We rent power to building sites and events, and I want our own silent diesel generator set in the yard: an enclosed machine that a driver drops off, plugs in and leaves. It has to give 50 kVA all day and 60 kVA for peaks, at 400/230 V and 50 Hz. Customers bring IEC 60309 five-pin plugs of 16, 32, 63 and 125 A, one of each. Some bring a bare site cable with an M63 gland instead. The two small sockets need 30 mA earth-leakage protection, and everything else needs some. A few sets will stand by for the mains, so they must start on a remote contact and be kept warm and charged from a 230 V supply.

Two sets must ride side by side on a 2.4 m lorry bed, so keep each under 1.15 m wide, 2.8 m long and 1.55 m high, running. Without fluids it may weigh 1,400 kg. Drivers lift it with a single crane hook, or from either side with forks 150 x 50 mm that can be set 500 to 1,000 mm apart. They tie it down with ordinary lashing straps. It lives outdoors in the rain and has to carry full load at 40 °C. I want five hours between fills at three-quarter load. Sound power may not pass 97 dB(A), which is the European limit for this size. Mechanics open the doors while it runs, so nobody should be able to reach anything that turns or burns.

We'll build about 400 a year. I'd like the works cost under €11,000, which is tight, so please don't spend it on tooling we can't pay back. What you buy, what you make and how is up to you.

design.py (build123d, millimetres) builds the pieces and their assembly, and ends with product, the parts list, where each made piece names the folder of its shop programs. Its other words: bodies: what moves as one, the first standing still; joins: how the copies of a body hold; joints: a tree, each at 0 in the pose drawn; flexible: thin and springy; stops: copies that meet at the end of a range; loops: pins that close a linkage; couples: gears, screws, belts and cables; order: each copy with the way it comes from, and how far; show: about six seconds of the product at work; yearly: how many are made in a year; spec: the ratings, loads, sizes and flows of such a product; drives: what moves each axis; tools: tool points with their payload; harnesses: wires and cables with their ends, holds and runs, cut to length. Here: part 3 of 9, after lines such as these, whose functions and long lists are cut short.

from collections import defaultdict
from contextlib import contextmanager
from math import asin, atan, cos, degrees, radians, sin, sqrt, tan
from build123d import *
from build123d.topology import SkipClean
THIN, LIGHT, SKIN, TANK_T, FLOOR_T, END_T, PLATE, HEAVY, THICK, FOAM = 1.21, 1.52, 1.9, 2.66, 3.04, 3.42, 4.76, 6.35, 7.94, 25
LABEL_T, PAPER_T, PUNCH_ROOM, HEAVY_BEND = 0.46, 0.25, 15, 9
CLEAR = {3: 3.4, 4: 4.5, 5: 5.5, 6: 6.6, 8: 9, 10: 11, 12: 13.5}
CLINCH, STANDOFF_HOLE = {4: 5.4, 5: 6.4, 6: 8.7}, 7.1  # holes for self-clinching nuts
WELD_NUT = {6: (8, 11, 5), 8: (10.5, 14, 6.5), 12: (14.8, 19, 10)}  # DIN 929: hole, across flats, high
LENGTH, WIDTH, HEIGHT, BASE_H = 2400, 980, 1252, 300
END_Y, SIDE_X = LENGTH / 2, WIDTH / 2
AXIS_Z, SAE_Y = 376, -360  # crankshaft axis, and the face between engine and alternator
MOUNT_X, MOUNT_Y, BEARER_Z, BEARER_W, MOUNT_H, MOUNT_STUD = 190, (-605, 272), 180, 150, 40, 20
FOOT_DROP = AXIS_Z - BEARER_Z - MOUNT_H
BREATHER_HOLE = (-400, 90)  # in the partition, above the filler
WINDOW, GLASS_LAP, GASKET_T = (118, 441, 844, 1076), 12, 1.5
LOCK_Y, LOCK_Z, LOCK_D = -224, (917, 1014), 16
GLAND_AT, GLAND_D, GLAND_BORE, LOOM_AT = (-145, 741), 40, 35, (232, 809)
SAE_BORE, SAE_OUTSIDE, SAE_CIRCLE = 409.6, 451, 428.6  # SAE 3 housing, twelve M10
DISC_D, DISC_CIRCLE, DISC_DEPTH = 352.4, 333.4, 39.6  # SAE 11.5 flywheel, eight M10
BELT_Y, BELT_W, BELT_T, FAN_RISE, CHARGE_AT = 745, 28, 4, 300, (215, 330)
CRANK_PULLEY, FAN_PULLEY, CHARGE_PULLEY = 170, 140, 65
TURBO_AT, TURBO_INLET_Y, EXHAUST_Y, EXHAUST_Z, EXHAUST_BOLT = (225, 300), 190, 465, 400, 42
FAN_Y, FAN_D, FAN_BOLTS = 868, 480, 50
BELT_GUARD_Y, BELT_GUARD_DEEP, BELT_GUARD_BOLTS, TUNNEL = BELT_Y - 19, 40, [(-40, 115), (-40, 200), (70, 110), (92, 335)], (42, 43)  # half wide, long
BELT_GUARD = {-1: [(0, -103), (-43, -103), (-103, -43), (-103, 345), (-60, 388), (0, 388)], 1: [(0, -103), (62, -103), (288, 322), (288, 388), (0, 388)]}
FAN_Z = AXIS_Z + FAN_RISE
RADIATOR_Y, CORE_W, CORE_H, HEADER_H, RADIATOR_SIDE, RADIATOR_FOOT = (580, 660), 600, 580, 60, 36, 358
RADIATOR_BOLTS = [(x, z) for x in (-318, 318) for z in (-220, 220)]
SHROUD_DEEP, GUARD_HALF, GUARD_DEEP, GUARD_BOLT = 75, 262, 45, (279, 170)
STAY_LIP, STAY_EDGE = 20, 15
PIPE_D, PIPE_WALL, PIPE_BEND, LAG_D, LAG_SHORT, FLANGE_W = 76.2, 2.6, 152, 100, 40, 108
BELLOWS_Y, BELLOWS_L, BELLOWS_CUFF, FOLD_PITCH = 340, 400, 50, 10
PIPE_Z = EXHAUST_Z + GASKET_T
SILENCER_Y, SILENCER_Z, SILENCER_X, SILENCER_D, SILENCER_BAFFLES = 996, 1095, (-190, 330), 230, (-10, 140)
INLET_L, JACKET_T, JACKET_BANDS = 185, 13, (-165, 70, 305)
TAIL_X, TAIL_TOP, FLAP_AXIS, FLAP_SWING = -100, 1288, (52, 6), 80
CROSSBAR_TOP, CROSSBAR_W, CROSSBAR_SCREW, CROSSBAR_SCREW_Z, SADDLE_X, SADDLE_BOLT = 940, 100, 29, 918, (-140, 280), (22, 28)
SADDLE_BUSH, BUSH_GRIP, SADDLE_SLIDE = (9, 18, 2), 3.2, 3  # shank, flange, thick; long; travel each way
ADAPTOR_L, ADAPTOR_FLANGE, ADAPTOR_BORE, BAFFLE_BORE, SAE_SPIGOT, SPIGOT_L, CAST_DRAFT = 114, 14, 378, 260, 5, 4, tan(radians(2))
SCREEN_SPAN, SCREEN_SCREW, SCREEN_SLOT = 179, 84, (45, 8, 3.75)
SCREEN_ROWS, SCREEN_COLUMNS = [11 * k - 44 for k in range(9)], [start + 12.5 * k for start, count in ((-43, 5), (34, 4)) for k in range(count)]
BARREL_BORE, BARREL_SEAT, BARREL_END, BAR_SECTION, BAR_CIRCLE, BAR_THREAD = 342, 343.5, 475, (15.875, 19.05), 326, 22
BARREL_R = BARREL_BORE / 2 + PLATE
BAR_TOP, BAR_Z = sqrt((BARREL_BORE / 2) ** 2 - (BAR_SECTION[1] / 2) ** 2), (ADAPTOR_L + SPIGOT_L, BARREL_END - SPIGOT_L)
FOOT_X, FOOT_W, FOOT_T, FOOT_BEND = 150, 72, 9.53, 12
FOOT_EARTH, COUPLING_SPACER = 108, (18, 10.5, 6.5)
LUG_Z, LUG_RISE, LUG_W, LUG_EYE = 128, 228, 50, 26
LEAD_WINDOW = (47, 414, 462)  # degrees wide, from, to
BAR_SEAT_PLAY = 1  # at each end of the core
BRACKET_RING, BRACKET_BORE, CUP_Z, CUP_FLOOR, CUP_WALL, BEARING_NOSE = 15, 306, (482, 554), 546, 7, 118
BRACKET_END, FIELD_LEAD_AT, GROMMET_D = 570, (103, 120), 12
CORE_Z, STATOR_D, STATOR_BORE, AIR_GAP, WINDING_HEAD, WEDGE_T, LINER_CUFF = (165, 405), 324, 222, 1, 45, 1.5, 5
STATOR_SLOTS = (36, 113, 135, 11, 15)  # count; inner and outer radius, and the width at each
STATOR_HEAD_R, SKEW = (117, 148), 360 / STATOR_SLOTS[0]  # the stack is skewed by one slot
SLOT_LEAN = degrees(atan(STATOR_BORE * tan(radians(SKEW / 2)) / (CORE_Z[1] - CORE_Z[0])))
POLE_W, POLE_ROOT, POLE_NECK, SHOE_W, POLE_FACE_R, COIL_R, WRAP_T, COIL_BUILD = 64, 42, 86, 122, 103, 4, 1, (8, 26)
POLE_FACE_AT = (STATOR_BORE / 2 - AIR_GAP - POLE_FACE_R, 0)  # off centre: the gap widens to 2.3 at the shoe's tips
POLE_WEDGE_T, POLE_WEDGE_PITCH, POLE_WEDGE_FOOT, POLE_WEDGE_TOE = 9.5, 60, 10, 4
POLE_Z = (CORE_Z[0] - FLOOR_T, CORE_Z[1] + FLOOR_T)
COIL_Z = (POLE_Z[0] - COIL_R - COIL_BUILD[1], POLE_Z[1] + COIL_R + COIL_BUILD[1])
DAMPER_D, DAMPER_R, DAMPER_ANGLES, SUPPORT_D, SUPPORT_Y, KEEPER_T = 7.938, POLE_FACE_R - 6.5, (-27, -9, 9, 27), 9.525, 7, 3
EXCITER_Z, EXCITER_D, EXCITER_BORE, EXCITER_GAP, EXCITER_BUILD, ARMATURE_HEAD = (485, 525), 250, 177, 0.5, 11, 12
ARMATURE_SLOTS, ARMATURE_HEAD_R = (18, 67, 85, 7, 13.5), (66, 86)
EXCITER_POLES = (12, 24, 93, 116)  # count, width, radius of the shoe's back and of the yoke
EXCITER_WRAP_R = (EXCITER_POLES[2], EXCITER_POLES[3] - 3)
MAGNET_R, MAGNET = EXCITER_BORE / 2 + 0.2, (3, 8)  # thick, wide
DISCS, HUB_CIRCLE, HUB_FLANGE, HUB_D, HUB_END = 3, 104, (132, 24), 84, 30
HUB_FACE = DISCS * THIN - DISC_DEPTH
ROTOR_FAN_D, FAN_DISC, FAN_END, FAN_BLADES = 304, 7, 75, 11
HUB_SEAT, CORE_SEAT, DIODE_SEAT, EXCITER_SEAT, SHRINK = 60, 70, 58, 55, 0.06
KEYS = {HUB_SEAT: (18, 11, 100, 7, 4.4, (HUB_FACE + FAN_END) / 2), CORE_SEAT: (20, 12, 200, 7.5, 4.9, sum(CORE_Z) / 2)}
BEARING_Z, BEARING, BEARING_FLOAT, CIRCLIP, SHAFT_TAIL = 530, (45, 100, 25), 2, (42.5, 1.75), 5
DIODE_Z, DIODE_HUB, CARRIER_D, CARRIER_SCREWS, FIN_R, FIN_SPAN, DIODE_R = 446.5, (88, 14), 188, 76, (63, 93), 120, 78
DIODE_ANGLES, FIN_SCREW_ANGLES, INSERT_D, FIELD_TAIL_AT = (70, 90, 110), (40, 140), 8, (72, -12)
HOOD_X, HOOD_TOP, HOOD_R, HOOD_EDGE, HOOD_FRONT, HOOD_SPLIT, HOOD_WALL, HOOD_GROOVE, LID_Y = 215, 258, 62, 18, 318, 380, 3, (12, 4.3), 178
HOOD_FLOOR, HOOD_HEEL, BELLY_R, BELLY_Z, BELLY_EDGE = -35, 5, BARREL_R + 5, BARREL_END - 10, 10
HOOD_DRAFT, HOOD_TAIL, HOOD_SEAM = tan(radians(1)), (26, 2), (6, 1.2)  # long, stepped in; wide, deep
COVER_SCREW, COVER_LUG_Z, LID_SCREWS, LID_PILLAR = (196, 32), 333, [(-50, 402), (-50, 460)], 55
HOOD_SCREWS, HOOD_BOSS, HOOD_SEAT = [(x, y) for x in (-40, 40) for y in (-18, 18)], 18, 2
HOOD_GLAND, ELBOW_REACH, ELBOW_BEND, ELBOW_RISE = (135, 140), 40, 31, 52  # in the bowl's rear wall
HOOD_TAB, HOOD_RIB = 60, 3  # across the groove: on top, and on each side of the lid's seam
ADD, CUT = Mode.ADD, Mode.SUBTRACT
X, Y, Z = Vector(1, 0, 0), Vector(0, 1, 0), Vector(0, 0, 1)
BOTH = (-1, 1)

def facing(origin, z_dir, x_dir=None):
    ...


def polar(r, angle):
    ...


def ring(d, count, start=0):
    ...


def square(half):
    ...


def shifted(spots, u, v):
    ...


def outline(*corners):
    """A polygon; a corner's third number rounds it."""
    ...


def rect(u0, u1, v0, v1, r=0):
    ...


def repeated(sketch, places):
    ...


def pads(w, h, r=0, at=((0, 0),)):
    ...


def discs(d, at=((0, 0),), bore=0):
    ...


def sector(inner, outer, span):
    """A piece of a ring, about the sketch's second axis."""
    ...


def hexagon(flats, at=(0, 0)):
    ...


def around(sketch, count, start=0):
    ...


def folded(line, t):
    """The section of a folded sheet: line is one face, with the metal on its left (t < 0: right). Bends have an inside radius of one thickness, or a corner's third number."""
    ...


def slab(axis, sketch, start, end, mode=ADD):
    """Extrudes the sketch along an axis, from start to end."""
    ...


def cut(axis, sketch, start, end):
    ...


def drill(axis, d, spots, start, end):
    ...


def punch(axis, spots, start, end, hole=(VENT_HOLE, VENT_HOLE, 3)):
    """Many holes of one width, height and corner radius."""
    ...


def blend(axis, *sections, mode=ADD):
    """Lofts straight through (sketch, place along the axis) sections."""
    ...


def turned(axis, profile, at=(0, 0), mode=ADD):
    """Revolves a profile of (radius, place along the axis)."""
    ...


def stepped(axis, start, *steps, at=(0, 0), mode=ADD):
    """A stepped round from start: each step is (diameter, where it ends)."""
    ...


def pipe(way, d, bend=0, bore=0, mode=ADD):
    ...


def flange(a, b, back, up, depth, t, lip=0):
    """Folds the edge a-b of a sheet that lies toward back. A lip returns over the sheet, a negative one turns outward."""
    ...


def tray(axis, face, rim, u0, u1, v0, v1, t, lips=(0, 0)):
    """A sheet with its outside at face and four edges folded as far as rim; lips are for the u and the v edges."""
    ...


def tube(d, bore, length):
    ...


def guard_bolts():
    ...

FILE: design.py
def make_fan_shroud():
    with BuildPart() as p:
        tray("y", -SHROUD_DEEP, 0, -CORE_W / 2, CORE_W / 2, -CORE_H / 2, CORE_H / 2, LIGHT, (4 - RADIATOR_SIDE, 0))
        drill("y", FAN_D + 20, [(0, 0)], -SHROUD_DEEP, LIGHT - SHROUD_DEEP)
        drill("y", CLINCH[6], guard_bolts(), -SHROUD_DEEP, LIGHT - SHROUD_DEEP)
        drill("y", CLEAR[8], RADIATOR_BOLTS, -LIGHT, 0)
    return p.part


def make_fan_guard():
    """One of two halves that close round the fan's spacer; y = 0 is the shroud."""
    half, e, face = GUARD_HALF, 2 * LIGHT, -GUARD_DEEP
    with BuildPart() as p:
        slab("y", rect(1, half - e, e - half, half - e), face, face + LIGHT)
        flange((half, face, e - half), (half, face, half - e), -X, Y, GUARD_DEEP, LIGHT, -30)
        for s in BOTH:
            flange((1, face, s * half), (half - e, face, s * half), Z * -s, Y, GUARD_DEEP, LIGHT)
        drill("y", 88, [(0, 0)], face, face + LIGHT)
        drill("y", CLEAR[6], guard_bolts(), -LIGHT, 0)
        punch("y", [(x, z) for x in (48, 128, 208) for z in range(-242, 243, 11) if x > 100 or abs(z) > 50], face, face + LIGHT, (74, 7.5, 0))  # ISO 13857: slots to 8 wide at 20 or more from the blades
    return p.part


def make_belt_guard_back():
    """Rides on the engine, so it can stand 3.5 behind the belt and close as near round each pulley; y = 0 is the engine's bosses, z = 0 the crankshaft."""
    with BuildPart() as p:
        slab("y", outline(*[(*at, 3) for at in BELT_GUARD[1][1:-1] + BELT_GUARD[-1][-2:0:-1]]), 0, LIGHT)
        drill("y", CRANK_PULLEY + 14, [(0, 0)], 0, LIGHT)
        drill("y", FAN_PULLEY + 14, [(0, FAN_RISE)], 0, LIGHT)
        cut("y", pads(CHARGE_PULLEY + 54, CHARGE_PULLEY + 14, 39, [CHARGE_AT]), 0, LIGHT)  # room to tension the belt; the alternator covers it
        drill("y", CLEAR[8], BELT_GUARD_BOLTS, 0, LIGHT)
    return p.part


def belt_guard_half(side):
    """A tray over the belt, parted through the fan's spacer; y = 0 is its front."""
    rim, e = [Vector(x or side * 0.5, 0, z) for x, z in BELT_GUARD[side]], 2 * LIGHT
    inward = [(b - a).normalized().cross(Y) * side for a, b in zip(rim, rim[1:])]
    flat = [at + (a + b) * (e / (1 + a.dot(b))) for at, a, b in zip(rim, inward[:1] + inward, inward + inward[-1:])]
    with BuildPart() as p:
        slab("y", outline(*[(at.X, at.Z) for at in flat]), -LIGHT, 0)
        for a, b, back in zip(flat, flat[1:], inward):
            relief = (b - a).normalized() * LIGHT
            flange(a - back * e + relief, b - back * e - relief, back, -Y, BELT_GUARD_DEEP + LIGHT, LIGHT)
        drill("y", 2 * TUNNEL[0] - 6, [(0, FAN_RISE)], -LIGHT, 0)
        drill("y", CLEAR[8], BELT_GUARD_BOLTS, -LIGHT, 0)
    return p.part


def make_belt_guard():
    return belt_guard_half(1)


def make_narrow_belt_guard():
    return belt_guard_half(-1)


def make_spacer_guard():
    """One on each half of the belt guard; together they cover the fan's spacer as far as the fan guard."""
    half, long = TUNNEL
    with BuildPart() as p:
        slab("y", folded([(0.5, -half), (half, -half), (half, half), (0.5, half)], LIGHT), -long / 2, long / 2)
    return p.part


def make_guard_pillar():
    return pillar(8, 13, BELT_GUARD_DEEP, 14)


def make_radiator_stay():
    """Ties the radiator's upper bolt to the silencer's crossbar; the origin is midway between the two bolts."""
    half, rise = stay_span()
    with BuildPart() as p:
        slab("z", folded([(STAY_EDGE, -half), (-STAY_LIP, -half), (-STAY_LIP, half), (STAY_EDGE, half)], -FLOOR_T), -rise - STAY_EDGE, rise + STAY_EDGE)
        for s in BOTH:
            drill("y", CLEAR[8], [(0, s * rise)], s * half, s * (half - FLOOR_T))
    return p.part


def stay_span():
    """Half of a stay's reach along the set, and of its rise."""
    return (SILENCER_Y - CROSSBAR_W / 2 - RADIATOR_Y[1] - LIGHT) / 2, (CROSSBAR_SCREW_Z - FAN_Z - RADIATOR_BOLTS[-1][1]) / 2


def stay_bolts():
    return [(x, CROSSBAR_SCREW_Z - CROSSBAR_TOP) for x, z in RADIATOR_BOLTS if z > 0]


def make_partition():
    """Keeps the hot air from coming back round the radiator."""
    half, low, top = SIDE_X - SKIN - FOAM - 1, BASE_H + 12 - FAN_Z, HEIGHT - SKIN - FOAM - FAN_Z
    with BuildPart() as p:
        slab("z", folded([(-half, 25), (-half, 0), (half, 0), (half, 25)], LIGHT), low, top - 30)
        slab("y", outline((4 - half, top - 30), (half - 4, top - 30), (half - 30, top), (30 - half, top)), 0, LIGHT)
        slab("y", rect(36 - half, half - 36, BASE_H - FAN_Z, low), 0, LIGHT)
        cut("y", pads(CORE_W, CORE_H, 10), 0, LIGHT)
        cut("y", pads(FLANGE_W + 10, FLANGE_W + 10, 16, [(TURBO_AT[0], SILENCER_Z - FAN_Z)]), 0, LIGHT)
        drill("y", LOCK_D + 0.3, [BREATHER_HOLE], 0, LIGHT)
        drill("y", CLEAR[8], RADIATOR_BOLTS, 0, LIGHT)
    return p.part


# ================================================================ Exhaust

def exhaust_flange(start, bore, hole, t=THICK):
    slab("z", pads(FLANGE_W, FLANGE_W, 12), start, start + t)
    drill("z", bore, [(0, 0)], start, start + t)
    drill("z", hole, square(EXHAUST_BOLT), start, start + t)


def make_exhaust_bellows():
    """Lies along the level run: its 30 folds take 5 of growth and 8 of the engine's rocking with 0.4 each."""
    r = PIPE_D / 2
    with BuildPart() as p:
        folds = [corner for z in range(BELLOWS_CUFF, BELLOWS_L - BELLOWS_CUFF, FOLD_PITCH) for corner in ((r, z + 2), (r + 6, z + 3), (r + 6, z + 7), (r, z + 8))]
        turned("z", [(r - 2, 0), (r, 0), *folds, (r, BELLOWS_L), (r - 2, BELLOWS_L)])
        for z in (0, BELLOWS_L - THICK):
            exhaust_flange(z, PIPE_D - 4, 8)
    return p.part


def make_bellows_jacket():
    """Two bands draw its ends down onto the cuffs."""
    long = BELLOWS_L - 2 * LAG_SHORT
    with BuildPart() as p:
        stepped("z", 0, (LAG_D, 14), (FLANGE_W, long - 14), (LAG_D, long))
        stepped("z", 0, (PIPE_D, 12), (PIPE_D + 12, long - 12), (PIPE_D, long), mode=CUT)
    return p.part


def make_flange_jacket():
    """One of two halves that cover flanges and bolts between the pipe's lagging and the bellows' jacket; z = 0 is the bellows' end."""
    start, end, wide = -GASKET_T - LAG_SHORT, LAG_SHORT, FLANGE_W + 2 * JACKET_T
    with BuildPart() as p:
        slab("z", discs(LAG_D), start, end)
        slab("z", pads(wide, wide, 12 + JACKET_T), start + 14, end - 14)
        drill("z", PIPE_D, [(0, 0)], start, end)
        cut("z", pads(FLANGE_W, FLANGE_W, 12), start + 26, end - 28)
        cut("z", rect(-wide, 0, -wide, wide), start, end)
    return p.part


def make_exhaust_gasket():
    with BuildPart() as p:
        exhaust_flange(0, PIPE_D, CLEAR[8], GASKET_T)
    return p.part


def make_pipe_flange():
    with BuildPart() as p:
        exhaust_flange(0, PIPE_D + 0.3, CLEAR[8])
    return p.part


def exhaust_way(short):
    """Up from the turbine and forward to the bellows, so much short of both joints."""
    rise = SILENCER_Z - AXIS_Z - PIPE_Z
    return [(0, 0, short), (0, 0, rise), (0, BELLOWS_Y - GASKET_T - short - SAE_Y - EXHAUST_Y, rise)]


def make_exhaust_pipe():
    with BuildPart() as p:
        pipe(exhaust_way(1), PIPE_D, PIPE_BEND, PIPE_D - 2 * PIPE_WALL)
    return p.part


def make_pipe_lagging():
    with BuildPart() as p:
        pipe(exhaust_way(LAG_SHORT), LAG_D, PIPE_BEND, PIPE_D)
    return p.part


def band(d):
    """Drawn tight into the lagging."""
    with BuildPart() as p:
        slab("z", discs(d, bore=d - 0.6), -4, 4)
        slab("z", rect(d / 2 - 0.2, d / 2 + 4, -4, 4), -5, 5)
    return p.part


def make_lagging_band():
    return band(LAG_D)


def silencer_ports():
    """Inlet and outlet: place along the shell, degrees round from the seam underneath, and bore."""
    return [(TURBO_AT[0], 90, PIPE_D + 0.1), (TAIL_X, 180, PIPE_D + 0.1)]


def port_slope(d):
    """The ports are cut square to the sheet: the tangent of half the angle that one spans."""
    return tan(asin(d / (SILENCER_D - 2 * SKIN)))


def make_silencer_shell():
    with BuildPart() as p:
        slab("x", discs(SILENCER_D, bore=SILENCER_D - 2 * SKIN), *SILENCER_X)
        for x, angle, d in silencer_ports():
            for reach in (0.4 * SILENCER_D, 0.6 * SILENCER_D):
                with BuildSketch(Plane(Pos(x, 0) * Rot(180 - angle, 0, 0)).offset(reach)):
                    Ellipse(d / 2, reach * port_slope(d))
            loft(ruled=True, mode=CUT)
    return p.part


def make_silencer_end():
    with BuildPart() as p:
        slab("x", discs(SILENCER_D - 2 * SKIN - 0.2), -SKIN / 2, SKIN / 2)
    return p.part


def make_silencer_baffle():
    with BuildPart() as p:
        add(make_silencer_end())
        drill("x", 20, ring(160, 12) + ring(80, 6), -SKIN, SKIN)
    return p.part


def make_silencer_jacket():
    """A quilt with end flaps, wrapped round the shell: 115 C outside at full load, which leaves the end panel under 60 C."""
    (start, end), outside = SILENCER_X, SILENCER_D + 2 * JACKET_T
    with BuildPart() as p:
        turned("x", [(0, start - JACKET_T), (outside / 2, start - JACKET_T, JACKET_T), (outside / 2, end + JACKET_T, JACKET_T), (0, end + JACKET_T)])
        drill("x", SILENCER_D, [(0, 0)], start, end)
        drill("y", PIPE_D + 4, [(TURBO_AT[0], 0)], -outside, 0)
        drill("z", PIPE_D + 4, [(TAIL_X, 0)], 0, outside)
        cut("z", pads(4 * FLOOR_T, CROSSBAR_W + 4, at=[(x, 0) for x in SADDLE_X]), -outside, 0)
    return p.part


def make_silencer_band():
    return band(SILENCER_D + 2 * JACKET_T)


def make_silencer_inlet():
    return tube(PIPE_D, PIPE_D - 2 * PIPE_WALL, INLET_L)


def make_tail_pipe():
    return tube(PIPE_D, PIPE_D - 2 * PIPE_WALL, TAIL_TOP - SILENCER_Z)


def saddle(hole):
    drop = SILENCER_Z - CROSSBAR_TOP
    with BuildPart() as p:
        slab("y", folded([(0, -80), (0, -drop), (SADDLE_BOLT[0] + 16, -drop)], FLOOR_T), -CROSSBAR_W / 2, CROSSBAR_W / 2)
        drill("x", SILENCER_D, [(0, 0)], 0, FLOOR_T)
        cut("z", repeated(hole, [Pos(SADDLE_BOLT[0], s * SADDLE_BOLT[1]) for s in BOTH]), -drop, FLOOR_T - drop)
    return p.part


def make_silencer_saddle():
    return saddle(discs(CLEAR[6]))


def make_sliding_saddle():
    """Slides under the flanges of two bushes as the hot shell grows 2.3."""
    wide = SADDLE_BUSH[0] + 0.4
    return saddle(pads(wide + 2 * SADDLE_SLIDE, wide, 4))


def make_saddle_bush():
    """The bolt tightens on it, and leaves the saddle's foot 0.15 of play."""
    shank, rim, thick = SADDLE_BUSH
    with BuildPart() as p:
        stepped("z", 0, (shank, BUSH_GRIP), (rim, BUSH_GRIP + thick))
        drill("z", CLEAR[6], [(0, 0)], 0, BUSH_GRIP + thick)
    return p.part


def saddle_bolts():
    return [(x + s * SADDLE_BOLT[0], k * SADDLE_BOLT[1]) for s, x in zip(BOTH, SADDLE_X) for k in BOTH]


def crossbar_bolts():
    return [(s * CROSSBAR_SCREW, CROSSBAR_SCREW_Z - CROSSBAR_TOP) for s in BOTH]


def make_silencer_crossbar():
    half = SIDE_X - SKIN
    with BuildPart() as p:
        tray("z", 0, -40, -half, half, -CROSSBAR_W / 2, CROSSBAR_W / 2, FLOOR_T)
        drill("x", WELD_NUT[6][0], crossbar_bolts(), -half, half)
        drill("y", WELD_NUT[8][0], stay_bolts(), -CROSSBAR_W / 2, 0)
        drill("z", WELD_NUT[6][0], saddle_bolts(), -FLOOR_T, 0)
    return p.part


def make_rain_flap_collar():
    """z = 0 is the tail pipe's mouth."""
    with BuildPart() as p:
        slab("z", discs(PIPE_D + 5, bore=PIPE_D), -24, -4)
        slab("y", outline((PIPE_D / 2 + 1, -24), (FLAP_AXIS[0] + 7, -24), (FLAP_AXIS[0] + 7, 12, 5), (FLAP_AXIS[0] - 7, 12, 5), (FLAP_AXIS[0] - 7, -4), (PIPE_D / 2 + 1, -4)), -5, 5)
        swung = Pos(*FLAP_AXIS) * Rot(0, 0, -FLAP_SWING)
        cut("y", swung * rect(-20, 40, -5, 30) + rect(0, 70, -1, 14), -2.2, 2.2)  # the flap's tail stops on the slot's end
        slab("y", discs(4, [FLAP_AXIS]), -5, 5)
    return p.part


def make_rain_flap():
    with BuildPart() as p:
        slab("z", discs(PIPE_D + 8), 0, 1.5)
        slab("y", outline((-10, 1), (FLAP_AXIS[0] + 26, 1), (FLAP_AXIS[0] + 26, 11, 3), (10, 11)), -2, 2)
        drill("y", 4.2, [FLAP_AXIS], -2, 2)
    return p.part


# ================================================================ Alternator: four poles, brushless, one bearing

def bar_bolts():
    return ring(BAR_CIRCLE, 6)


def screen_screws():
    """Places on the adaptor's rim, z outward."""
    return [facing((*polar(SAE_OUTSIDE / 2, a), z), (*polar(1, a), 0)) for a in (SCREEN_SCREW, -SCREEN_SCREW, 180 - SCREEN_SCREW, 180 + SCREEN_SCREW)
            for z in (ADAPTOR_FLANGE / 2, ADAPTOR_L - ADAPTOR_FLANGE / 2)]


def spigot(d, face, length):
    """A pilot that stands length out of a face, 0.1 under its bore, with a lead-in; from the root to the tip."""
    r, lead = d / 2 - 0.05, length / abs(length)
    return [(r, face), (r, face + length - lead), (r - 1, face + length)]


def adaptor_rim():
    """The turned outside, from the SAE 3 spigot to the barrel's."""
    return [*reversed(spigot(SAE_BORE, 0, -SAE_SPIGOT)), (SAE_OUTSIDE / 2, 0), (SAE_OUTSIDE / 2, ADAPTOR_L), *spigot(BARREL_SEAT, ADAPTOR_L, SPIGOT_L)]


def adaptor_casting(stock):
    """SAE flange, six ribs round the fan, and the ring that carries the barrel and leads the air into the fan."""
    outer, rear, front, end = SAE_OUTSIDE / 2 + stock, ADAPTOR_L - ADAPTOR_FLANGE, -SAE_SPIGOT - stock, BAR_Z[0] + stock
    bore, throat, step, k = ADAPTOR_BORE / 2, BAFFLE_BORE / 2, BARREL_SEAT / 2 + stock, CAST_DRAFT
    turned("z", [(bore + k * (ADAPTOR_FLANGE - front), front), (outer, front), (outer + k * (ADAPTOR_FLANGE - front), ADAPTOR_FLANGE), (bore, ADAPTOR_FLANGE)])
    turned("z", [(throat, rear), (outer + 1, rear), (outer, ADAPTOR_L + stock), (step + SPIGOT_L, ADAPTOR_L + stock), (step, end),
                 (BRACKET_BORE / 2 + k * (end - rear - 8), end), (BRACKET_BORE / 2, rear + 8, 4), (throat + 8 * k, rear + 8, 3)])
    rib = rect(bore + 5, SAE_OUTSIDE / 2 - 5, -9, 9, 4)
    ribs = slab("z", around(rib, 6, 30), ADAPTOR_FLANGE, rear)
    fillet([e for e in edges(Select.LAST) if e.length < 40 and ribs.distance_to(e.center()) < 0.01], 4)


def make_adaptor():
    with BuildPart() as p:
        adaptor_casting(1)
        turned("z", [(0, -SAE_SPIGOT), *adaptor_rim(), (0, BAR_Z[0])], mode=Mode.INTERSECT)
        drill("z", CLEAR[10], ring(SAE_CIRCLE, 12, 15), 0, ADAPTOR_FLANGE)
        drill("z", CLEAR[8], bar_bolts(), ADAPTOR_L - ADAPTOR_FLANGE, BAR_Z[0])
        with Locations(*screen_screws()):
            Cylinder(2.5, 24, mode=CUT)
    return p.part


def make_fan_screen():
    """Half of the slotted band round the adaptor; z = 0 is its middle."""
    r = SAE_OUTSIDE / 2
    with BuildPart() as p:
        revolve(Plane.XZ.rotated((0, 0, -SCREEN_SPAN / 2)) * rect(r, r + THIN, -ADAPTOR_L / 2, ADAPTOR_L / 2), Axis.Z, SCREEN_SPAN)
        column = slab("x", pads(*SCREEN_SLOT, [(0, z) for z in SCREEN_ROWS]), r - 4, r + 4, Mode.PRIVATE)
        add([Rot(0, 0, a) * column for a in SCREEN_COLUMNS], mode=CUT)
        with Locations(*[Pos(0, 0, -ADAPTOR_L / 2) * at for at in screen_screws()[:4]]):
            Cylinder(CLEAR[5] / 2, 8, mode=CUT)
    return p.part


def make_barrel():
    with BuildPart() as p:
        slab("z", discs(2 * BARREL_R, bore=BARREL_BORE), ADAPTOR_L, BARREL_END)
        drill("z", BARREL_SEAT, [(0, 0)], ADAPTOR_L, BAR_Z[0])
        drill("z", BARREL_SEAT, [(0, 0)], BAR_Z[1], BARREL_END)
        cut("z", sector(BAR_TOP, BARREL_R + 1, LEAD_WINDOW[0]), *LEAD_WINDOW[1:])
    return p.part


def bar_section():
    return rect(BAR_TOP - BAR_SECTION[0], BAR_TOP, -BAR_SECTION[1] / 2, BAR_SECTION[1] / 2)

def make_landing_bar():
    """Welded to core and barrel; the core lies in its seat, and cooling air passes between the bars."""
    with BuildPart() as p:
        slab("z", bar_section(), *BAR_Z)
        cut("z", pads(STATOR_D, STATOR_D), CORE_Z[0] - BAR_SEAT_PLAY, CORE_Z[1] + BAR_SEAT_PLAY)
        for z, way in zip(BAR_Z, BOTH):
            drill("z", 8, [(BAR_CIRCLE / 2, 0)], z, z - way * BAR_THREAD)
    return p.part


def make_alternator_foot():
    """Its round toe stands on the mount; the leg's square edge leaves a vee for the weld to the barrel."""
    half, top = FOOT_W / 2, -sqrt(BARREL_R ** 2 - FOOT_X ** 2)
    with BuildPart() as p:
        slab("z", folded([(FOOT_X, top), (FOOT_X, -FOOT_DROP, FOOT_BEND), (MOUNT_X, -FOOT_DROP)], FOOT_T), -half, half)
        slab("y", Pos(MOUNT_X, 0) * (discs(FOOT_W) & rect(0, FOOT_W, -FOOT_W, FOOT_W)), -FOOT_DROP, FOOT_T - FOOT_DROP)
        drill("y", CLEAR[12], [(MOUNT_X, 0)], -FOOT_DROP, FOOT_T - FOOT_DROP)
        drill("x", 8, [(-FOOT_EARTH, 0)], FOOT_X, FOOT_X + FOOT_T)  # an earth point on either side, for leads alone
    return p.part


def make_lifting_lug():
    """With the engine's front eye it hangs the coupled unit from a spreader bar: 4.3 kN here, 38 MPa beside the eye at 2 g."""
    with BuildPart() as p:
        slab("z", rect(-LUG_W / 2, LUG_W / 2, 0, LUG_RISE) + discs(LUG_W, [(0, LUG_RISE)]), -FOOT_T / 2, FOOT_T / 2)
        drill("z", 2 * BARREL_R, [(0, 0)], -FOOT_T, FOOT_T)
        drill("z", LUG_EYE, [(0, LUG_RISE)], -FOOT_T, FOOT_T)
    return p.part


# ---- Stator

def slot(pattern, liner=0, wedge=0):
    """One slot along x, or the room that its liner and wedge leave."""
    _, inner, outer, w0, w1 = pattern
    lean = (w1 - w0) / 2 / (outer - inner)
    near, far = (inner + wedge, w0 / 2 + lean * wedge - liner, 0), (outer - liner, w1 / 2 - lean * liner - liner, 1 - liner)
    return [(near[0], -near[1], 0), (far[0], -far[1], far[2]), far, near]


def slot_places(count, span, lean=0):
    """Each slot leans about its middle; the skew's helix is drawn as its chord"""
    middle = Pos(0, 0, sum(span) / 2)
    return [Rot(0, 0, 360 * k / count) * middle * Rot(lean, 0, 0) * middle.inverse() for k in range(count)]


def slotted_core(d, bore, span, pattern, mouth, lean=0):
    """A lamination stack whose slots open at the radius mouth."""
    slab("z", discs(d, bore=bore), *span)
    room = slab("z", outline(*slot(pattern)) + rect(mouth - 5, mouth + 5, -1.5, 1.5), span[0] - 5, span[1] + 5, Mode.PRIVATE)
    add([place * room for place in slot_places(pattern[0], span, lean)], mode=CUT)


def slot_winding(span, conductors, count, inner, outer, gap, head, lean=0):
    """The conductors in the slots, and a winding head at each end."""
    with BuildPart() as p:
        side = slab("z", outline(*conductors), span[0] - gap - 2, span[1] + gap + 2, Mode.PRIVATE)
        add([place * side for place in slot_places(count, span, lean)])
        for z, way in zip(span, BOTH):
            turned("z", [(inner, z + way * gap), (outer, z + way * gap), (outer, z + way * head, head / 5), (inner, z + way * head, head / 5)])
    return p.part


def make_stator_core():
    """The skew takes the slot harmonics out: under 2% THD in the line voltage at no load."""
    with BuildPart() as p:
        slotted_core(STATOR_D, STATOR_BORE, CORE_Z, STATOR_SLOTS, STATOR_BORE / 2, SLOT_LEAN)
    return p.part


def make_slot_liner():
    """Class H paper; its cuffs stand out of the core for creepage."""
    with BuildPart() as p:
        slab("z", folded([(x, y, 1 - PAPER_T) for x, y, _ in slot(STATOR_SLOTS, wedge=WEDGE_T)], PAPER_T), CORE_Z[0] - LINER_CUFF, CORE_Z[1] + LINER_CUFF)
    return p.part


def make_slot_wedge():
    _, inner, _, wide, _ = STATOR_SLOTS
    with BuildPart() as p:
        slab("x", rect(-wide / 2, wide / 2, CORE_Z[0] - LINER_CUFF, CORE_Z[1] + LINER_CUFF), inner, inner + WEDGE_T)
    return p.part


def make_stator_winding():
    """Three phases in star, two-thirds pitch, 60 turns a phase: 231 V at 0.021 Wb a pole. Phase U is tapped at 20 turns for the regulator."""
    return slot_winding(CORE_Z, slot(STATOR_SLOTS, PAPER_T, WEDGE_T), STATOR_SLOTS[0], *STATOR_HEAD_R, LINER_CUFF + 1, WINDING_HEAD, SLOT_LEAN)


# ---- Exciter

def make_exciter_stator():
    count, wide, root, yoke = EXCITER_POLES
    with BuildPart() as p:
        slab("z", discs(EXCITER_D + 0.2, bore=2 * yoke), *EXCITER_Z)
        half = [(EXCITER_BORE / 2 - 4, wide / 2 + 5), (root, wide / 2 + 5), (root, wide / 2), (yoke + 1, wide / 2)]
        slab("z", around(outline(*half, *[(x, -y) for x, y in reversed(half)]), count), *EXCITER_Z)
        drill("z", EXCITER_BORE, [(0, 0)], *EXCITER_Z)
        cut("z", pads(2 * (MAGNET_R + MAGNET[0]), MAGNET[1] + 0.2), *EXCITER_Z)
    return p.part


def make_exciter_magnet():
    """Set into two like poles; the voltage builds up from them after any standstill."""
    thick, wide = MAGNET
    with BuildPart() as p:
        slab("z", rect(MAGNET_R, MAGNET_R + thick, -wide / 2, wide / 2), *EXCITER_Z)
    return p.part


def coil_turn(wide, span, build):
    """A turn that lies build away from a pole."""
    return pads(wide + 2 * build, span[1] - span[0] + 2 * (COIL_R + build), COIL_R + build)


def flanged_wrap(wide, span, low, high, flanges):
    """Glass cloth round a pole that points along z, padded at the ends; a flange at each edge keeps the coil off the iron."""
    with BuildPart() as p:
        slab("z", coil_turn(wide, span, WRAP_T), low, high)
        slab("z", flanges[0], low, low + WRAP_T)
        slab("z", flanges[1], high - WRAP_T, high)
        cut("z", pads(wide, span[1] - span[0]), low, high)
    return p.part


def make_exciter_wrap():
    wide = EXCITER_POLES[1]
    return flanged_wrap(wide, EXCITER_Z, *EXCITER_WRAP_R, [coil_turn(wide, EXCITER_Z, EXCITER_BUILD + 1)] * 2)


def make_exciter_coil():
    """On a pole that points along z; the twelve are wound from one wire."""
    wide, (low, high) = EXCITER_POLES[1], EXCITER_WRAP_R
    with BuildPart() as p:
        slab("z", coil_turn(wide, EXCITER_Z, EXCITER_BUILD), low + WRAP_T, high - WRAP_T)
        cut("z", coil_turn(wide, EXCITER_Z, WRAP_T), low, high)
    return p.part


def make_exciter_rotor():
    with BuildPart() as p:
        slotted_core(EXCITER_BORE - 2 * EXCITER_GAP, EXCITER_SEAT, EXCITER_Z, ARMATURE_SLOTS, EXCITER_BORE / 2)
    return p.part


def make_exciter_armature():
    """78 turns a phase at 150 Hz and 1.1 mWb a tooth. Its rear head runs 7 clear of the bearing's housing and 9 of the cup's floor."""
    return slot_winding(EXCITER_Z, slot(ARMATURE_SLOTS), ARMATURE_SLOTS[0], *ARMATURE_HEAD_R, 2, ARMATURE_HEAD)  # in one with its slot liners


# ---- Main rotor

def damper_bars():
    shoe = shifted([polar(DAMPER_R, a) for a in DAMPER_ANGLES], *POLE_FACE_AT)
    return [at for x, y in shoe for s in BOTH for at in ((s * x, y), (y, s * x))]


def support_bars():
    x = POLE_NECK + KEEPER_T + SUPPORT_D / 2
    return [at for s in BOTH for k in BOTH for at in ((s * x, k * SUPPORT_Y), (k * SUPPORT_Y, s * x))]


def pole_star(bore, start, end):
    """Four salient poles with graded faces, and holes in their shoes for the damper cage and the coil supports."""
    shoe = rect(POLE_NECK, STATOR_BORE / 2, -SHOE_W / 2, SHOE_W / 2) & Pos(*POLE_FACE_AT) * Rot(0, 0, 180) * discs(2 * POLE_FACE_R)
    with BuildPart() as p:
        slab("z", pads(2 * POLE_ROOT, 2 * POLE_ROOT), start, end)
        slab("z", around(rect(POLE_ROOT, POLE_NECK, -POLE_W / 2, POLE_W / 2) + shoe, 4), start, end)
        drill("z", bore, [(0, 0)], start, end)
        drill("z", 8.1, damper_bars(), start, end)
        drill("z", 9.6, support_bars(), start, end)
    return p.part


def make_rotor_core():
    with BuildPart() as p:
        add(pole_star(CORE_SEAT, *CORE_Z))
        cut("z", Rot(0, 0, 90) * keyway(CORE_SEAT), *CORE_Z)
    return p.part


def make_damper_plate():
    return pole_star(CORE_SEAT + 12, 0, FLOOR_T)


def make_damper_bar():
    return tube(DAMPER_D, 0, POLE_Z[1] - POLE_Z[0] + 6)


def make_coil_support_bar():
    """Bears the coil's overhang: 2500 N at 2250 rpm, which bends each of two bars to 220 MPa."""
    return tube(SUPPORT_D, 0, COIL_Z[1] - COIL_Z[0])


def make_coil_keeper():
    with BuildPart() as p:
        slab("z", pads(POLE_W + 8, COIL_R + COIL_BUILD[1], 3), POLE_NECK, POLE_NECK + KEEPER_T)
    return p.part


def make_pole_wrap():
    under_shoe = pads(SHOE_W, COIL_Z[1] - COIL_Z[0], COIL_R + COIL_BUILD[1])
    return flanged_wrap(POLE_W, POLE_Z, POLE_ROOT, POLE_NECK, (coil_turn(POLE_W, POLE_Z, COIL_BUILD[0] + 1.5), under_shoe))


def make_field_coil():
    """On a pole that points along z; the four are wound from one wire, in turn to the left and to the right. They lose 1.6 kW at 21 A."""
    low, high = POLE_ROOT + WRAP_T, POLE_NECK - WRAP_T
    knee = low + COIL_BUILD[1] - COIL_BUILD[0]
    with BuildPart() as p:
        blend("z", (coil_turn(POLE_W, POLE_Z, COIL_BUILD[0]), low), (coil_turn(POLE_W, POLE_Z, COIL_BUILD[1]), knee))
        slab("z", coil_turn(POLE_W, POLE_Z, COIL_BUILD[1]), knee, high)
        cut("z", coil_turn(POLE_W, POLE_Z, WRAP_T), low, high)
    return p.part


def pole_wedge_section():
    """A foot on each coil's side, and a strut between them."""
    side, back, top = POLE_W / 2 + COIL_BUILD[1], SHOE_W / 2, POLE_NECK - WRAP_T
    half = [(top - POLE_WEDGE_FOOT, back), (top - POLE_WEDGE_FOOT, side), (top, side), (top, back), (top - POLE_WEDGE_TOE, back)]
    return half + [(y, x) for x, y in reversed(half)]


def make_pole_wedge():
    """Driven in under two shoes, it keeps the coils' sides from bulging, with 33 MPa in its strut at 2250 rpm. Air passes over and under the strut, through four fifths of the channel."""
    with BuildPart() as p:
        slab("z", outline(*pole_wedge_section()), -POLE_WEDGE_T / 2, POLE_WEDGE_T / 2)
    return p.part


def key_section(seat):
    wide, _, long, *_, middle = KEYS[seat]
    with BuildSketch(mode=Mode.PRIVATE) as s:
        SlotOverall(long, wide, rotation=90)
    return Pos(0, middle) * s.sketch


def keyway(seat):
    """In a bore, toward +x."""
    wide, *_, deep, _ = KEYS[seat]
    return rect(0, seat / 2 + deep, -wide / 2, wide / 2)


def shaft_steps():
    """(diameter, where it ends, ground) from the discs' pilot to the tail."""
    seat_end = BEARING_Z + BEARING[2]
    return [(HUB_SEAT - 0.2, HUB_FACE, False), (HUB_SEAT + SHRINK, FAN_END, True), (CORE_SEAT, CORE_Z[0] - 15, False), (CORE_SEAT + 10, CORE_Z[0], False),
            (CORE_SEAT + SHRINK, CORE_Z[1], True), (CORE_SEAT - 0.2, CORE_Z[1] + 10, False), (DIODE_SEAT + 4, DIODE_Z, False), (DIODE_SEAT + SHRINK, DIODE_Z + DIODE_HUB[1], True),
            (DIODE_SEAT - 0.2, EXCITER_Z[0], False), (EXCITER_SEAT + SHRINK, EXCITER_Z[1], True), (EXCITER_SEAT - 0.2, BEARING_Z, False),
            (BEARING[0] + 0.01, seat_end, True), (CIRCLIP[0], seat_end + CIRCLIP[1] + 0.1, False), (BEARING[0] - 0.1, seat_end + SHAFT_TAIL, False)]


def make_rotor_shaft():
    with BuildPart() as p:
        stepped("z", -DISC_DEPTH - PLATE, *[step[:2] for step in shaft_steps()])
        chamfer(p.edges().group_by(Axis.Z)[0] + p.edges().group_by(Axis.Z)[-1], 1)
        for seat, (_, _, _, deep, *_) in KEYS.items():
            cut("y", key_section(seat), seat / 2 - deep, seat)
    return p.part


def make_key(seat):
    _, high, _, deep, *_ = KEYS[seat]
    with BuildPart() as p:
        slab("y", key_section(seat), seat / 2 - deep, seat / 2 - deep + high)
    return p.part


def keyed_bore(start, end):
    r = HUB_SEAT / 2
    turned("z", [(0, start), (r + 1, start), (r, start + 1), (r, end - 1), (r + 1, end), (0, end)], mode=CUT)
    cut("z", keyway(HUB_SEAT), start, end)


def make_drive_hub():
    rim, back, r = HUB_FLANGE[0] / 2, HUB_FACE + HUB_FLANGE[1], HUB_D / 2
    with BuildPart() as p:
        turned("z", [(0, HUB_FACE), (rim - 1, HUB_FACE), (rim, HUB_FACE + 1), (rim, back - 1), (rim - 1, back), (r, back, 3), (r, HUB_END - 1), (r - 1, HUB_END), (0, HUB_END)])
        keyed_bore(HUB_FACE, HUB_END)
        drill("z", 12, ring(HUB_CIRCLE, 6, 30), HUB_FACE, back)
    return p.part


def make_drive_disc():
    with BuildPart() as p:
        slab("z", discs(DISC_D - 0.1, bore=HUB_SEAT), 0, THIN)  # SAE 11.5
        drill("z", CLEAR[10], ring(DISC_CIRCLE, 8), 0, THIN)
        drill("z", CLEAR[12], ring(HUB_CIRCLE, 6), 0, THIN)
    return p.part


def make_disc_pressure_plate():
    with BuildPart() as p:
        slab("z", discs(HUB_FLANGE[0] - 2, bore=HUB_SEAT + 0.5), 0, PLATE)
        drill("z", CLEAR[12], ring(HUB_CIRCLE, 6), 0, PLATE)
    return p.part


def make_coupling_spacer():
    """Lifts a coupling bolt's head out of the flywheel's recess, for the socket."""
    return tube(*COUPLING_SPACER)


def fan_casting(stock):
    """Disc, hub and radial blades; the hub has stock on its end."""
    rim, back, end = ROTOR_FAN_D / 2, HUB_END + FAN_DISC, FAN_END + stock
    turned("z", [(0, HUB_END), (rim, HUB_END), (rim - CAST_DRAFT * FAN_DISC, back), (46, back, 8), (46 - CAST_DRAFT * (end - back), end), (0, end)])
    blade = blend("z", (rect(92, rim - 5, -3.5, 3.5, 1.5), back), (rect(104, rim - 7, -2, 2, 1.5), ADAPTOR_L - ADAPTOR_FLANGE - 6), mode=Mode.PRIVATE)
    with PolarLocations(0, FAN_BLADES):
        add(blade)
    fillet([e for e in edges(Select.LAST) if e.length < 60 and abs(e.center().Z - back) < 0.01], 3)


def make_rotor_fan():
    """Draws air through the alternator and throws it out of the adaptor."""
    with BuildPart() as p:
        fan_casting(0)
        keyed_bore(HUB_END, FAN_END)
    return p.part


# ---- Rotating rectifier; z = 0 is the shaft's shoulder

def diode_spots():
    return [polar(DIODE_R, a) for a in DIODE_ANGLES]


def fin_screws():
    return [polar(DIODE_R, a) for a in FIN_SCREW_ANGLES]


def make_rectifier_hub():
    r, outer, length = DIODE_SEAT / 2, DIODE_HUB[0] / 2, DIODE_HUB[1]
    with BuildPart() as p:
        turned("z", [(r, 0), (outer, 0), (outer, length), (r, length)])
        chamfer(p.edges().filter_by(GeomType.CIRCLE), 0.5)
        drill("z", 5, ring(CARRIER_SCREWS, 4), 0, length)
    return p.part


def make_rectifier_carrier():
    with BuildPart() as p:
        slab("z", discs(CARRIER_D, bore=DIODE_SEAT + 4.3), -HEAVY, 0)
        drill("z", CLEAR[5], ring(CARRIER_SCREWS, 4), -HEAVY, 0)
        cut("z", around(discs(INSERT_D, fin_screws()), 2), -HEAVY, 0)
        cut("z", around(discs(7, [*diode_spots(), polar(*FIELD_TAIL_AT)]), 2), -HEAVY, 0)
    return p.part


def make_carrier_insert():
    """Its flange lies behind the carrier, so the screw draws it home."""
    with BuildPart() as p:
        stepped("z", -6, (INSERT_D, 0), (INSERT_D + 3, 0.8))
        drill("z", 5, [(0, 0)], -6, 0.8)
    return p.part


def make_rectifier_fin():
    """Heat sink and common pole of three diodes."""
    with BuildPart() as p:
        slab("z", sector(*FIN_R, FIN_SPAN), 0, PLATE)
        drill("z", 5, diode_spots(), 0, PLATE)
        drill("z", CLEAR[5], fin_screws(), 0, PLATE)
    return p.part


def stud_diode():
    with BuildPart() as p:
        stepped("z", -11, (5, 0), (10, 8))
        slab("z", hexagon(11), 0, 3)
        slab("z", pads(1, 5), 8, 16)
    return p.part


def make_forward_diode():
    return stud_diode()


def make_reverse_diode():
    return stud_diode()


def make_surge_varistor():
    x, y = fin_screws()[1]
    with BuildPart() as p:
        slab("z", pads(6, 2 * y, at=[(x, 0)]), 0, 0.5)
        slab("z", discs(11, [(x, y), (x, -y)]), 0, 0.5)
        slab("z", discs(18, [(x + 4, 0)]), -3, 3)
        drill("z", CLEAR[5], [(x, y), (x, -y)], 0, 0.5)
    return p.part


# ---- Rear bearing

def make_bearing_inner_ring():
    return tube(62.6, BEARING[0], BEARING[2])


def make_bearing_outer_ring():
    return tube(BEARING[1], 62.8, BEARING[2])


def make_bearing_circlip():
    groove, t = CIRCLIP
    with BuildPart() as p:
        slab("z", discs(groove + 7.4, [(0, -1)]), 0, t)
        slab("z", rect(-9, 9, 0, groove / 2 + 6.7, 3), 0, t)
        drill("z", groove, [(0, 0)], 0, t)
        cut("z", rect(-2, 2, 0, groove), 0, t)
        drill("z", 2.5, [(s * 5.5, groove / 2 + 3) for s in BOTH], 0, t)
    return p.part


def make_bearing_ring_seal():
    """Keeps the floating outer ring from creeping round."""
    with BuildPart() as p:
        Torus((BEARING[1] + 3) / 2, 1.5)
    return p.part


def bracket_rim():
    """The turned spigot and rim, from the cup's mouth outward."""
    return [(0, CUP_Z[0] - 1), (BRACKET_BORE / 2 - 2, CUP_Z[0] - 1), (BRACKET_BORE / 2 + 1, BAR_Z[1]), *reversed(spigot(BARREL_SEAT, BARREL_END, -SPIGOT_L)), (BARREL_R, BARREL_END), (BARREL_R, BRACKET_END), (0, BRACKET_END)]


def bracket_bore():
    """The seats of exciter and bearing, bored in one setting with the spigot."""
    cup, seat, floor = EXCITER_D / 2, BEARING[1] / 2 + 0.01, BEARING_Z + BEARING[2] + BEARING_FLOAT
    return [(cup + 1, CUP_Z[0] - 1), (cup, CUP_Z[0] + 2), (cup, EXCITER_Z[1]), (cup - 4, EXCITER_Z[1]), (cup - 4, BEARING_Z),
            (seat + 1, BEARING_Z), (seat, BEARING_Z + 2), (seat, floor), (seat - 8, floor), (seat - 13, floor + SHAFT_TAIL), (0, floor + SHAFT_TAIL)]


def cup_recess():
    """Room round the bearing's housing for the exciter's rear winding heads."""
    wall, nose = EXCITER_D / 2 - 4, BEARING_NOSE / 2
    return [(wall, EXCITER_Z[1]), (wall, CUP_FLOOR - 3), (wall - 3, CUP_FLOOR), (nose + 3, CUP_FLOOR), (nose, CUP_FLOOR - 3), (nose, EXCITER_Z[1])]


def ring_groove():
    r, middle = BEARING[1] / 2, BEARING_Z + BEARING[2] / 2
    return [(r - 1, middle - 2), (r + 2.5, middle - 2), (r + 2.5, middle + 2), (r - 1, middle + 2)]


def bracket_casting(stock):
    """A ring on the barrel, six ribs with the air inlets between them, and a cup for exciter and bearing."""
    k, face, ring_end, wall, boss, rim = CAST_DRAFT, BAR_Z[1] - stock, BARREL_END + BRACKET_RING, EXCITER_D / 2 + CUP_WALL, BEARING[1] / 2 + 12, BARREL_R + stock
    turned("z", [(BRACKET_BORE / 2 - k * (ring_end - face), face), (rim + 1, face), (rim, ring_end), (BRACKET_BORE / 2, ring_end, 3)])
    turned("z", [(0, face), (wall + k * (CUP_Z[1] - face), face), (wall, CUP_Z[1], 8), (boss + 1, CUP_Z[1], 5), (boss, BRACKET_END - 2, 5), (0, BRACKET_END - 2)])
    web = slab("x", outline((-5 - k * (CUP_Z[1] - face), face), (5 + k * (CUP_Z[1] - face), face), (5, CUP_Z[1]), (-5, CUP_Z[1])), 0, rim, Mode.PRIVATE)
    rib = web & slab("y", outline((wall - 4, face), (160, face), (160, ring_end - 1), (wall - 4, BEARING_Z)), -9, 9, Mode.PRIVATE)
    with PolarLocations(0, 6, 30):
        add(rib)
    fillet([e for e in edges(Select.LAST) if abs((e % 0.5).Z) > 0.95 and e.length > 8], 3)
    for at in HOOD_SCREWS:
        turned("z", [(0, BRACKET_END - 2), (HOOD_BOSS / 2 + 2, BRACKET_END - 2), (HOOD_BOSS / 2 - stock, BRACKET_END + stock), (0, BRACKET_END + stock)], at)


def make_end_bracket():
    with BuildPart() as p:
        bracket_casting(1)
        turned("z", bracket_rim(), mode=Mode.INTERSECT)
        turned("z", [(0, CUP_Z[0] - 1), *bracket_bore()], mode=CUT)
        turned("z", cup_recess(), mode=CUT)
        turned("z", ring_groove(), mode=CUT)
        drill("z", CLEAR[8], bar_bolts(), BAR_Z[1], BARREL_END + BRACKET_RING)
        drill("z", 6, HOOD_SCREWS, BEARING_Z, BRACKET_END)
        drill("z", GROMMET_D, [polar(*FIELD_LEAD_AT)], CUP_FLOOR, CUP_Z[1])
    return p.part


def grommet(hole, bore, wall, head, high):
    """Its barb springs out behind the wall; z = 0 is under the head."""
    r = hole / 2 + 0.2
    with BuildPart() as p:
        turned("z", [(bore / 2, -wall - 3), (r - 0.5, -wall - 3), (r + 1, -wall), (r, -wall), (r, 0), (head / 2, 0), (head / 2, high), (bore / 2, high)])
    return p.part


def make_lead_grommet():
    return grommet(GROMMET_D, 8, CUP_Z[1] - CUP_FLOOR, GROMMET_D + 5, 2)


# ---- Terminal box

def hood_side(y, inset):
    """Half the width at a height; the mouldings are widest at the lid's seam."""
    return HOOD_X - inset - HOOD_DRAFT * abs(y - LID_Y)


def hood_section(inset, far, radius=0):
    """The outline from the lid's seam to the height far."""
    half = [(hood_side(LID_Y, inset), LID_Y, 0), (hood_side(far, inset), far, radius)]
    return outline(*half, *[(-x, y, r) for x, y, r in reversed(half)])


def hood_length(section, front, rear):
    """A length of a section, with ends that lean in from the lid's seam."""
    reach = 2 * HOOD_TOP * (1 if section.bounding_box().center().Y > LID_Y else -1)
    along = outline((LID_Y, front), (LID_Y, rear), (LID_Y + reach, rear - HOOD_DRAFT * abs(reach)), (LID_Y + reach, front + HOOD_DRAFT * abs(reach)))
    return (slab("z", section, front - 1, rear + 1, Mode.PRIVATE) & slab("x", along, -HOOD_X - 1, HOOD_X + 1, Mode.PRIVATE)).solid()


def hood_rim(body, end, *but):
    """The edges of an end face, without those at the heights named."""
    return [e for e in body.faces().sort_by(Axis.Z)[end].edges() if all(abs(e.center().Y - y) > 0.1 for y in but)]


def hood_ends(wall):
    """Shoulder, rear step and rear wall at the lid's seam."""
    seat_top = HOOD_SCREWS[1][1] + HOOD_BOSS / 2 + 2
    rear = BRACKET_END + HOOD_DRAFT * (LID_Y - seat_top) + HOOD_WALL - wall
    return HOOD_SPLIT + HOOD_GROOVE[0] + wall, rear - HOOD_TAIL[0], rear


def groove_rib(way):
    """Bridges the groove above (way = 1) or below the lid's seam."""
    return hood_length(hood_section(HOOD_TAIL[1] / 2, LID_Y + way * HOOD_RIB), HOOD_SPLIT + 0.2, HOOD_SPLIT + 2 * HOOD_GROOVE[0])


def groove_tab(wall):
    """Bridges the groove in the middle of the lid's top."""
    half, top = HOOD_TAB / 2 - wall, HOOD_TOP - HOOD_TAIL[1] / 2 - wall
    low = half + HOOD_DRAFT * (top - LID_Y)
    return hood_length(outline((low, LID_Y), (half, top), (-half, top), (-low, LID_Y)), HOOD_SPLIT + 0.2, HOOD_SPLIT + 2 * HOOD_GROOVE[0])


def lid_body(wall):
    """The outside (wall = 0) or the room of the lid. Its neck leaves a groove behind the front cover, and its tail steps in."""
    (shoulder, step, rear), neck, inset = hood_ends(wall), HOOD_GROOVE[1] + wall, HOOD_TAIL[1] + wall
    body = hood_length(hood_section(wall, HOOD_TOP - wall, HOOD_R - wall), shoulder, step)
    if not wall:
        body = body.fillet(HOOD_WALL, hood_rim(body, 0, LID_Y)) + groove_rib(1)
    tail = hood_length(hood_section(inset, HOOD_TOP - inset, HOOD_R - inset), step - 20, rear)
    tail = tail.fillet(HOOD_EDGE - wall, hood_rim(tail, -1, LID_Y))
    return body + tail + groove_tab(wall) + hood_length(hood_section(neck, HOOD_TOP - neck, HOOD_R - neck), HOOD_SPLIT + 0.2, shoulder + 20)


def bowl_body(wall):
    """The outside or the room of the bowl: a box astride the barrel, with a neck like the lid's and a belly round the end bracket."""
    (shoulder, step, rear), floor, r = hood_ends(wall), HOOD_FLOOR + wall, BELLY_R - wall
    body = hood_length(hood_section(wall, floor), shoulder, step)
    body = body.fillet(HOOD_HEEL - wall, body.faces().sort_by(Axis.Y)[0].edges().sort_by(Axis.Z)[1:-1])
    tail = hood_length(hood_section(HOOD_TAIL[1] + wall, HOOD_TAIL[1] + floor), step - 20, rear)
    tail = tail.fillet(HOOD_EDGE - wall, hood_rim(tail, -1, LID_Y, HOOD_TAIL[1] + floor))
    tail = tail.fillet(HOOD_HEEL - wall, tail.faces().sort_by(Axis.Y)[0].edges().sort_by(Axis.Z)[1:])
    if not wall:
        body = body.fillet(HOOD_WALL, hood_rim(body, 0, LID_Y)) + groove_rib(-1)
    mouth = HOOD_SPLIT - 2.4
    neck = hood_length(hood_section(HOOD_GROOVE[1] + wall, wall - HOOD_HEEL), mouth, shoulder + 20)
    belly = hood_length(discs(2 * r) & rect(-HOOD_X, HOOD_X, -HOOD_X, 0), mouth if wall else BELLY_Z, rear)
    return body + tail + neck + belly.fillet(BELLY_EDGE - wall, hood_rim(belly, -1, 0))


def hood_half(body):
    add(body(0))
    add(body(HOOD_WALL), mode=CUT)


def hood_seats():
    """Flats for the end bracket's bosses; they run out upward in the leaning wall."""
    (x, low), (_, high), half = HOOD_SCREWS[0], HOOD_SCREWS[1], HOOD_BOSS / 2 + 2
    return slab("z", pads(2 * half, high - low + 2 * half + 4, at=[(x, 2), (-x, 2)]), BRACKET_END - 5, BRACKET_END, Mode.PRIVATE)


def hood_openings():
    """Air inlet slots, screw holes and the main leads' way out, in the bowl's rear wall."""
    inlets = [(x, y) for x in range(-135, 136, 15) for y in range(-120, 121, 48) if 84 < Vector(x, y).length < 145]
    return pads(9, 42, at=inlets) + discs(CLEAR[6], HOOD_SCREWS) + discs(GLAND_D + 0.3, [HOOD_GLAND])  # gland hole M40


def hood_gland_seat():
    """On the outside of the leaning rear wall, z outward."""
    return facing((*HOOD_GLAND, hood_ends(0)[2] - HOOD_DRAFT * (LID_Y - HOOD_GLAND[1])), (0, -HOOD_DRAFT, 1), X)


def make_terminal_box():
    with BuildPart() as p:
        hood_half(bowl_body)
        add(hood_seats(), mode=CUT)
        cut("z", hood_openings(), BRACKET_END - 5, BRACKET_END + 10)
        drill("z", HOOD_BOSS, HOOD_SCREWS, BRACKET_END + HOOD_SEAT, BRACKET_END + 10)
    return p.part


def lid_openings():
    return discs(CLEAR[5], LID_SCREWS)


def make_terminal_box_lid():
    """No lead passes it: two screws free it, and lay terminals, fuse and trimmers open."""
    with BuildPart() as p:
        hood_half(lid_body)
        cut("y", lid_openings(), HOOD_TOP - HOOD_WALL, HOOD_TOP)
    return p.part


def cover_screws():
    return [(s * COVER_SCREW[0], COVER_SCREW[1]) for s in BOTH]
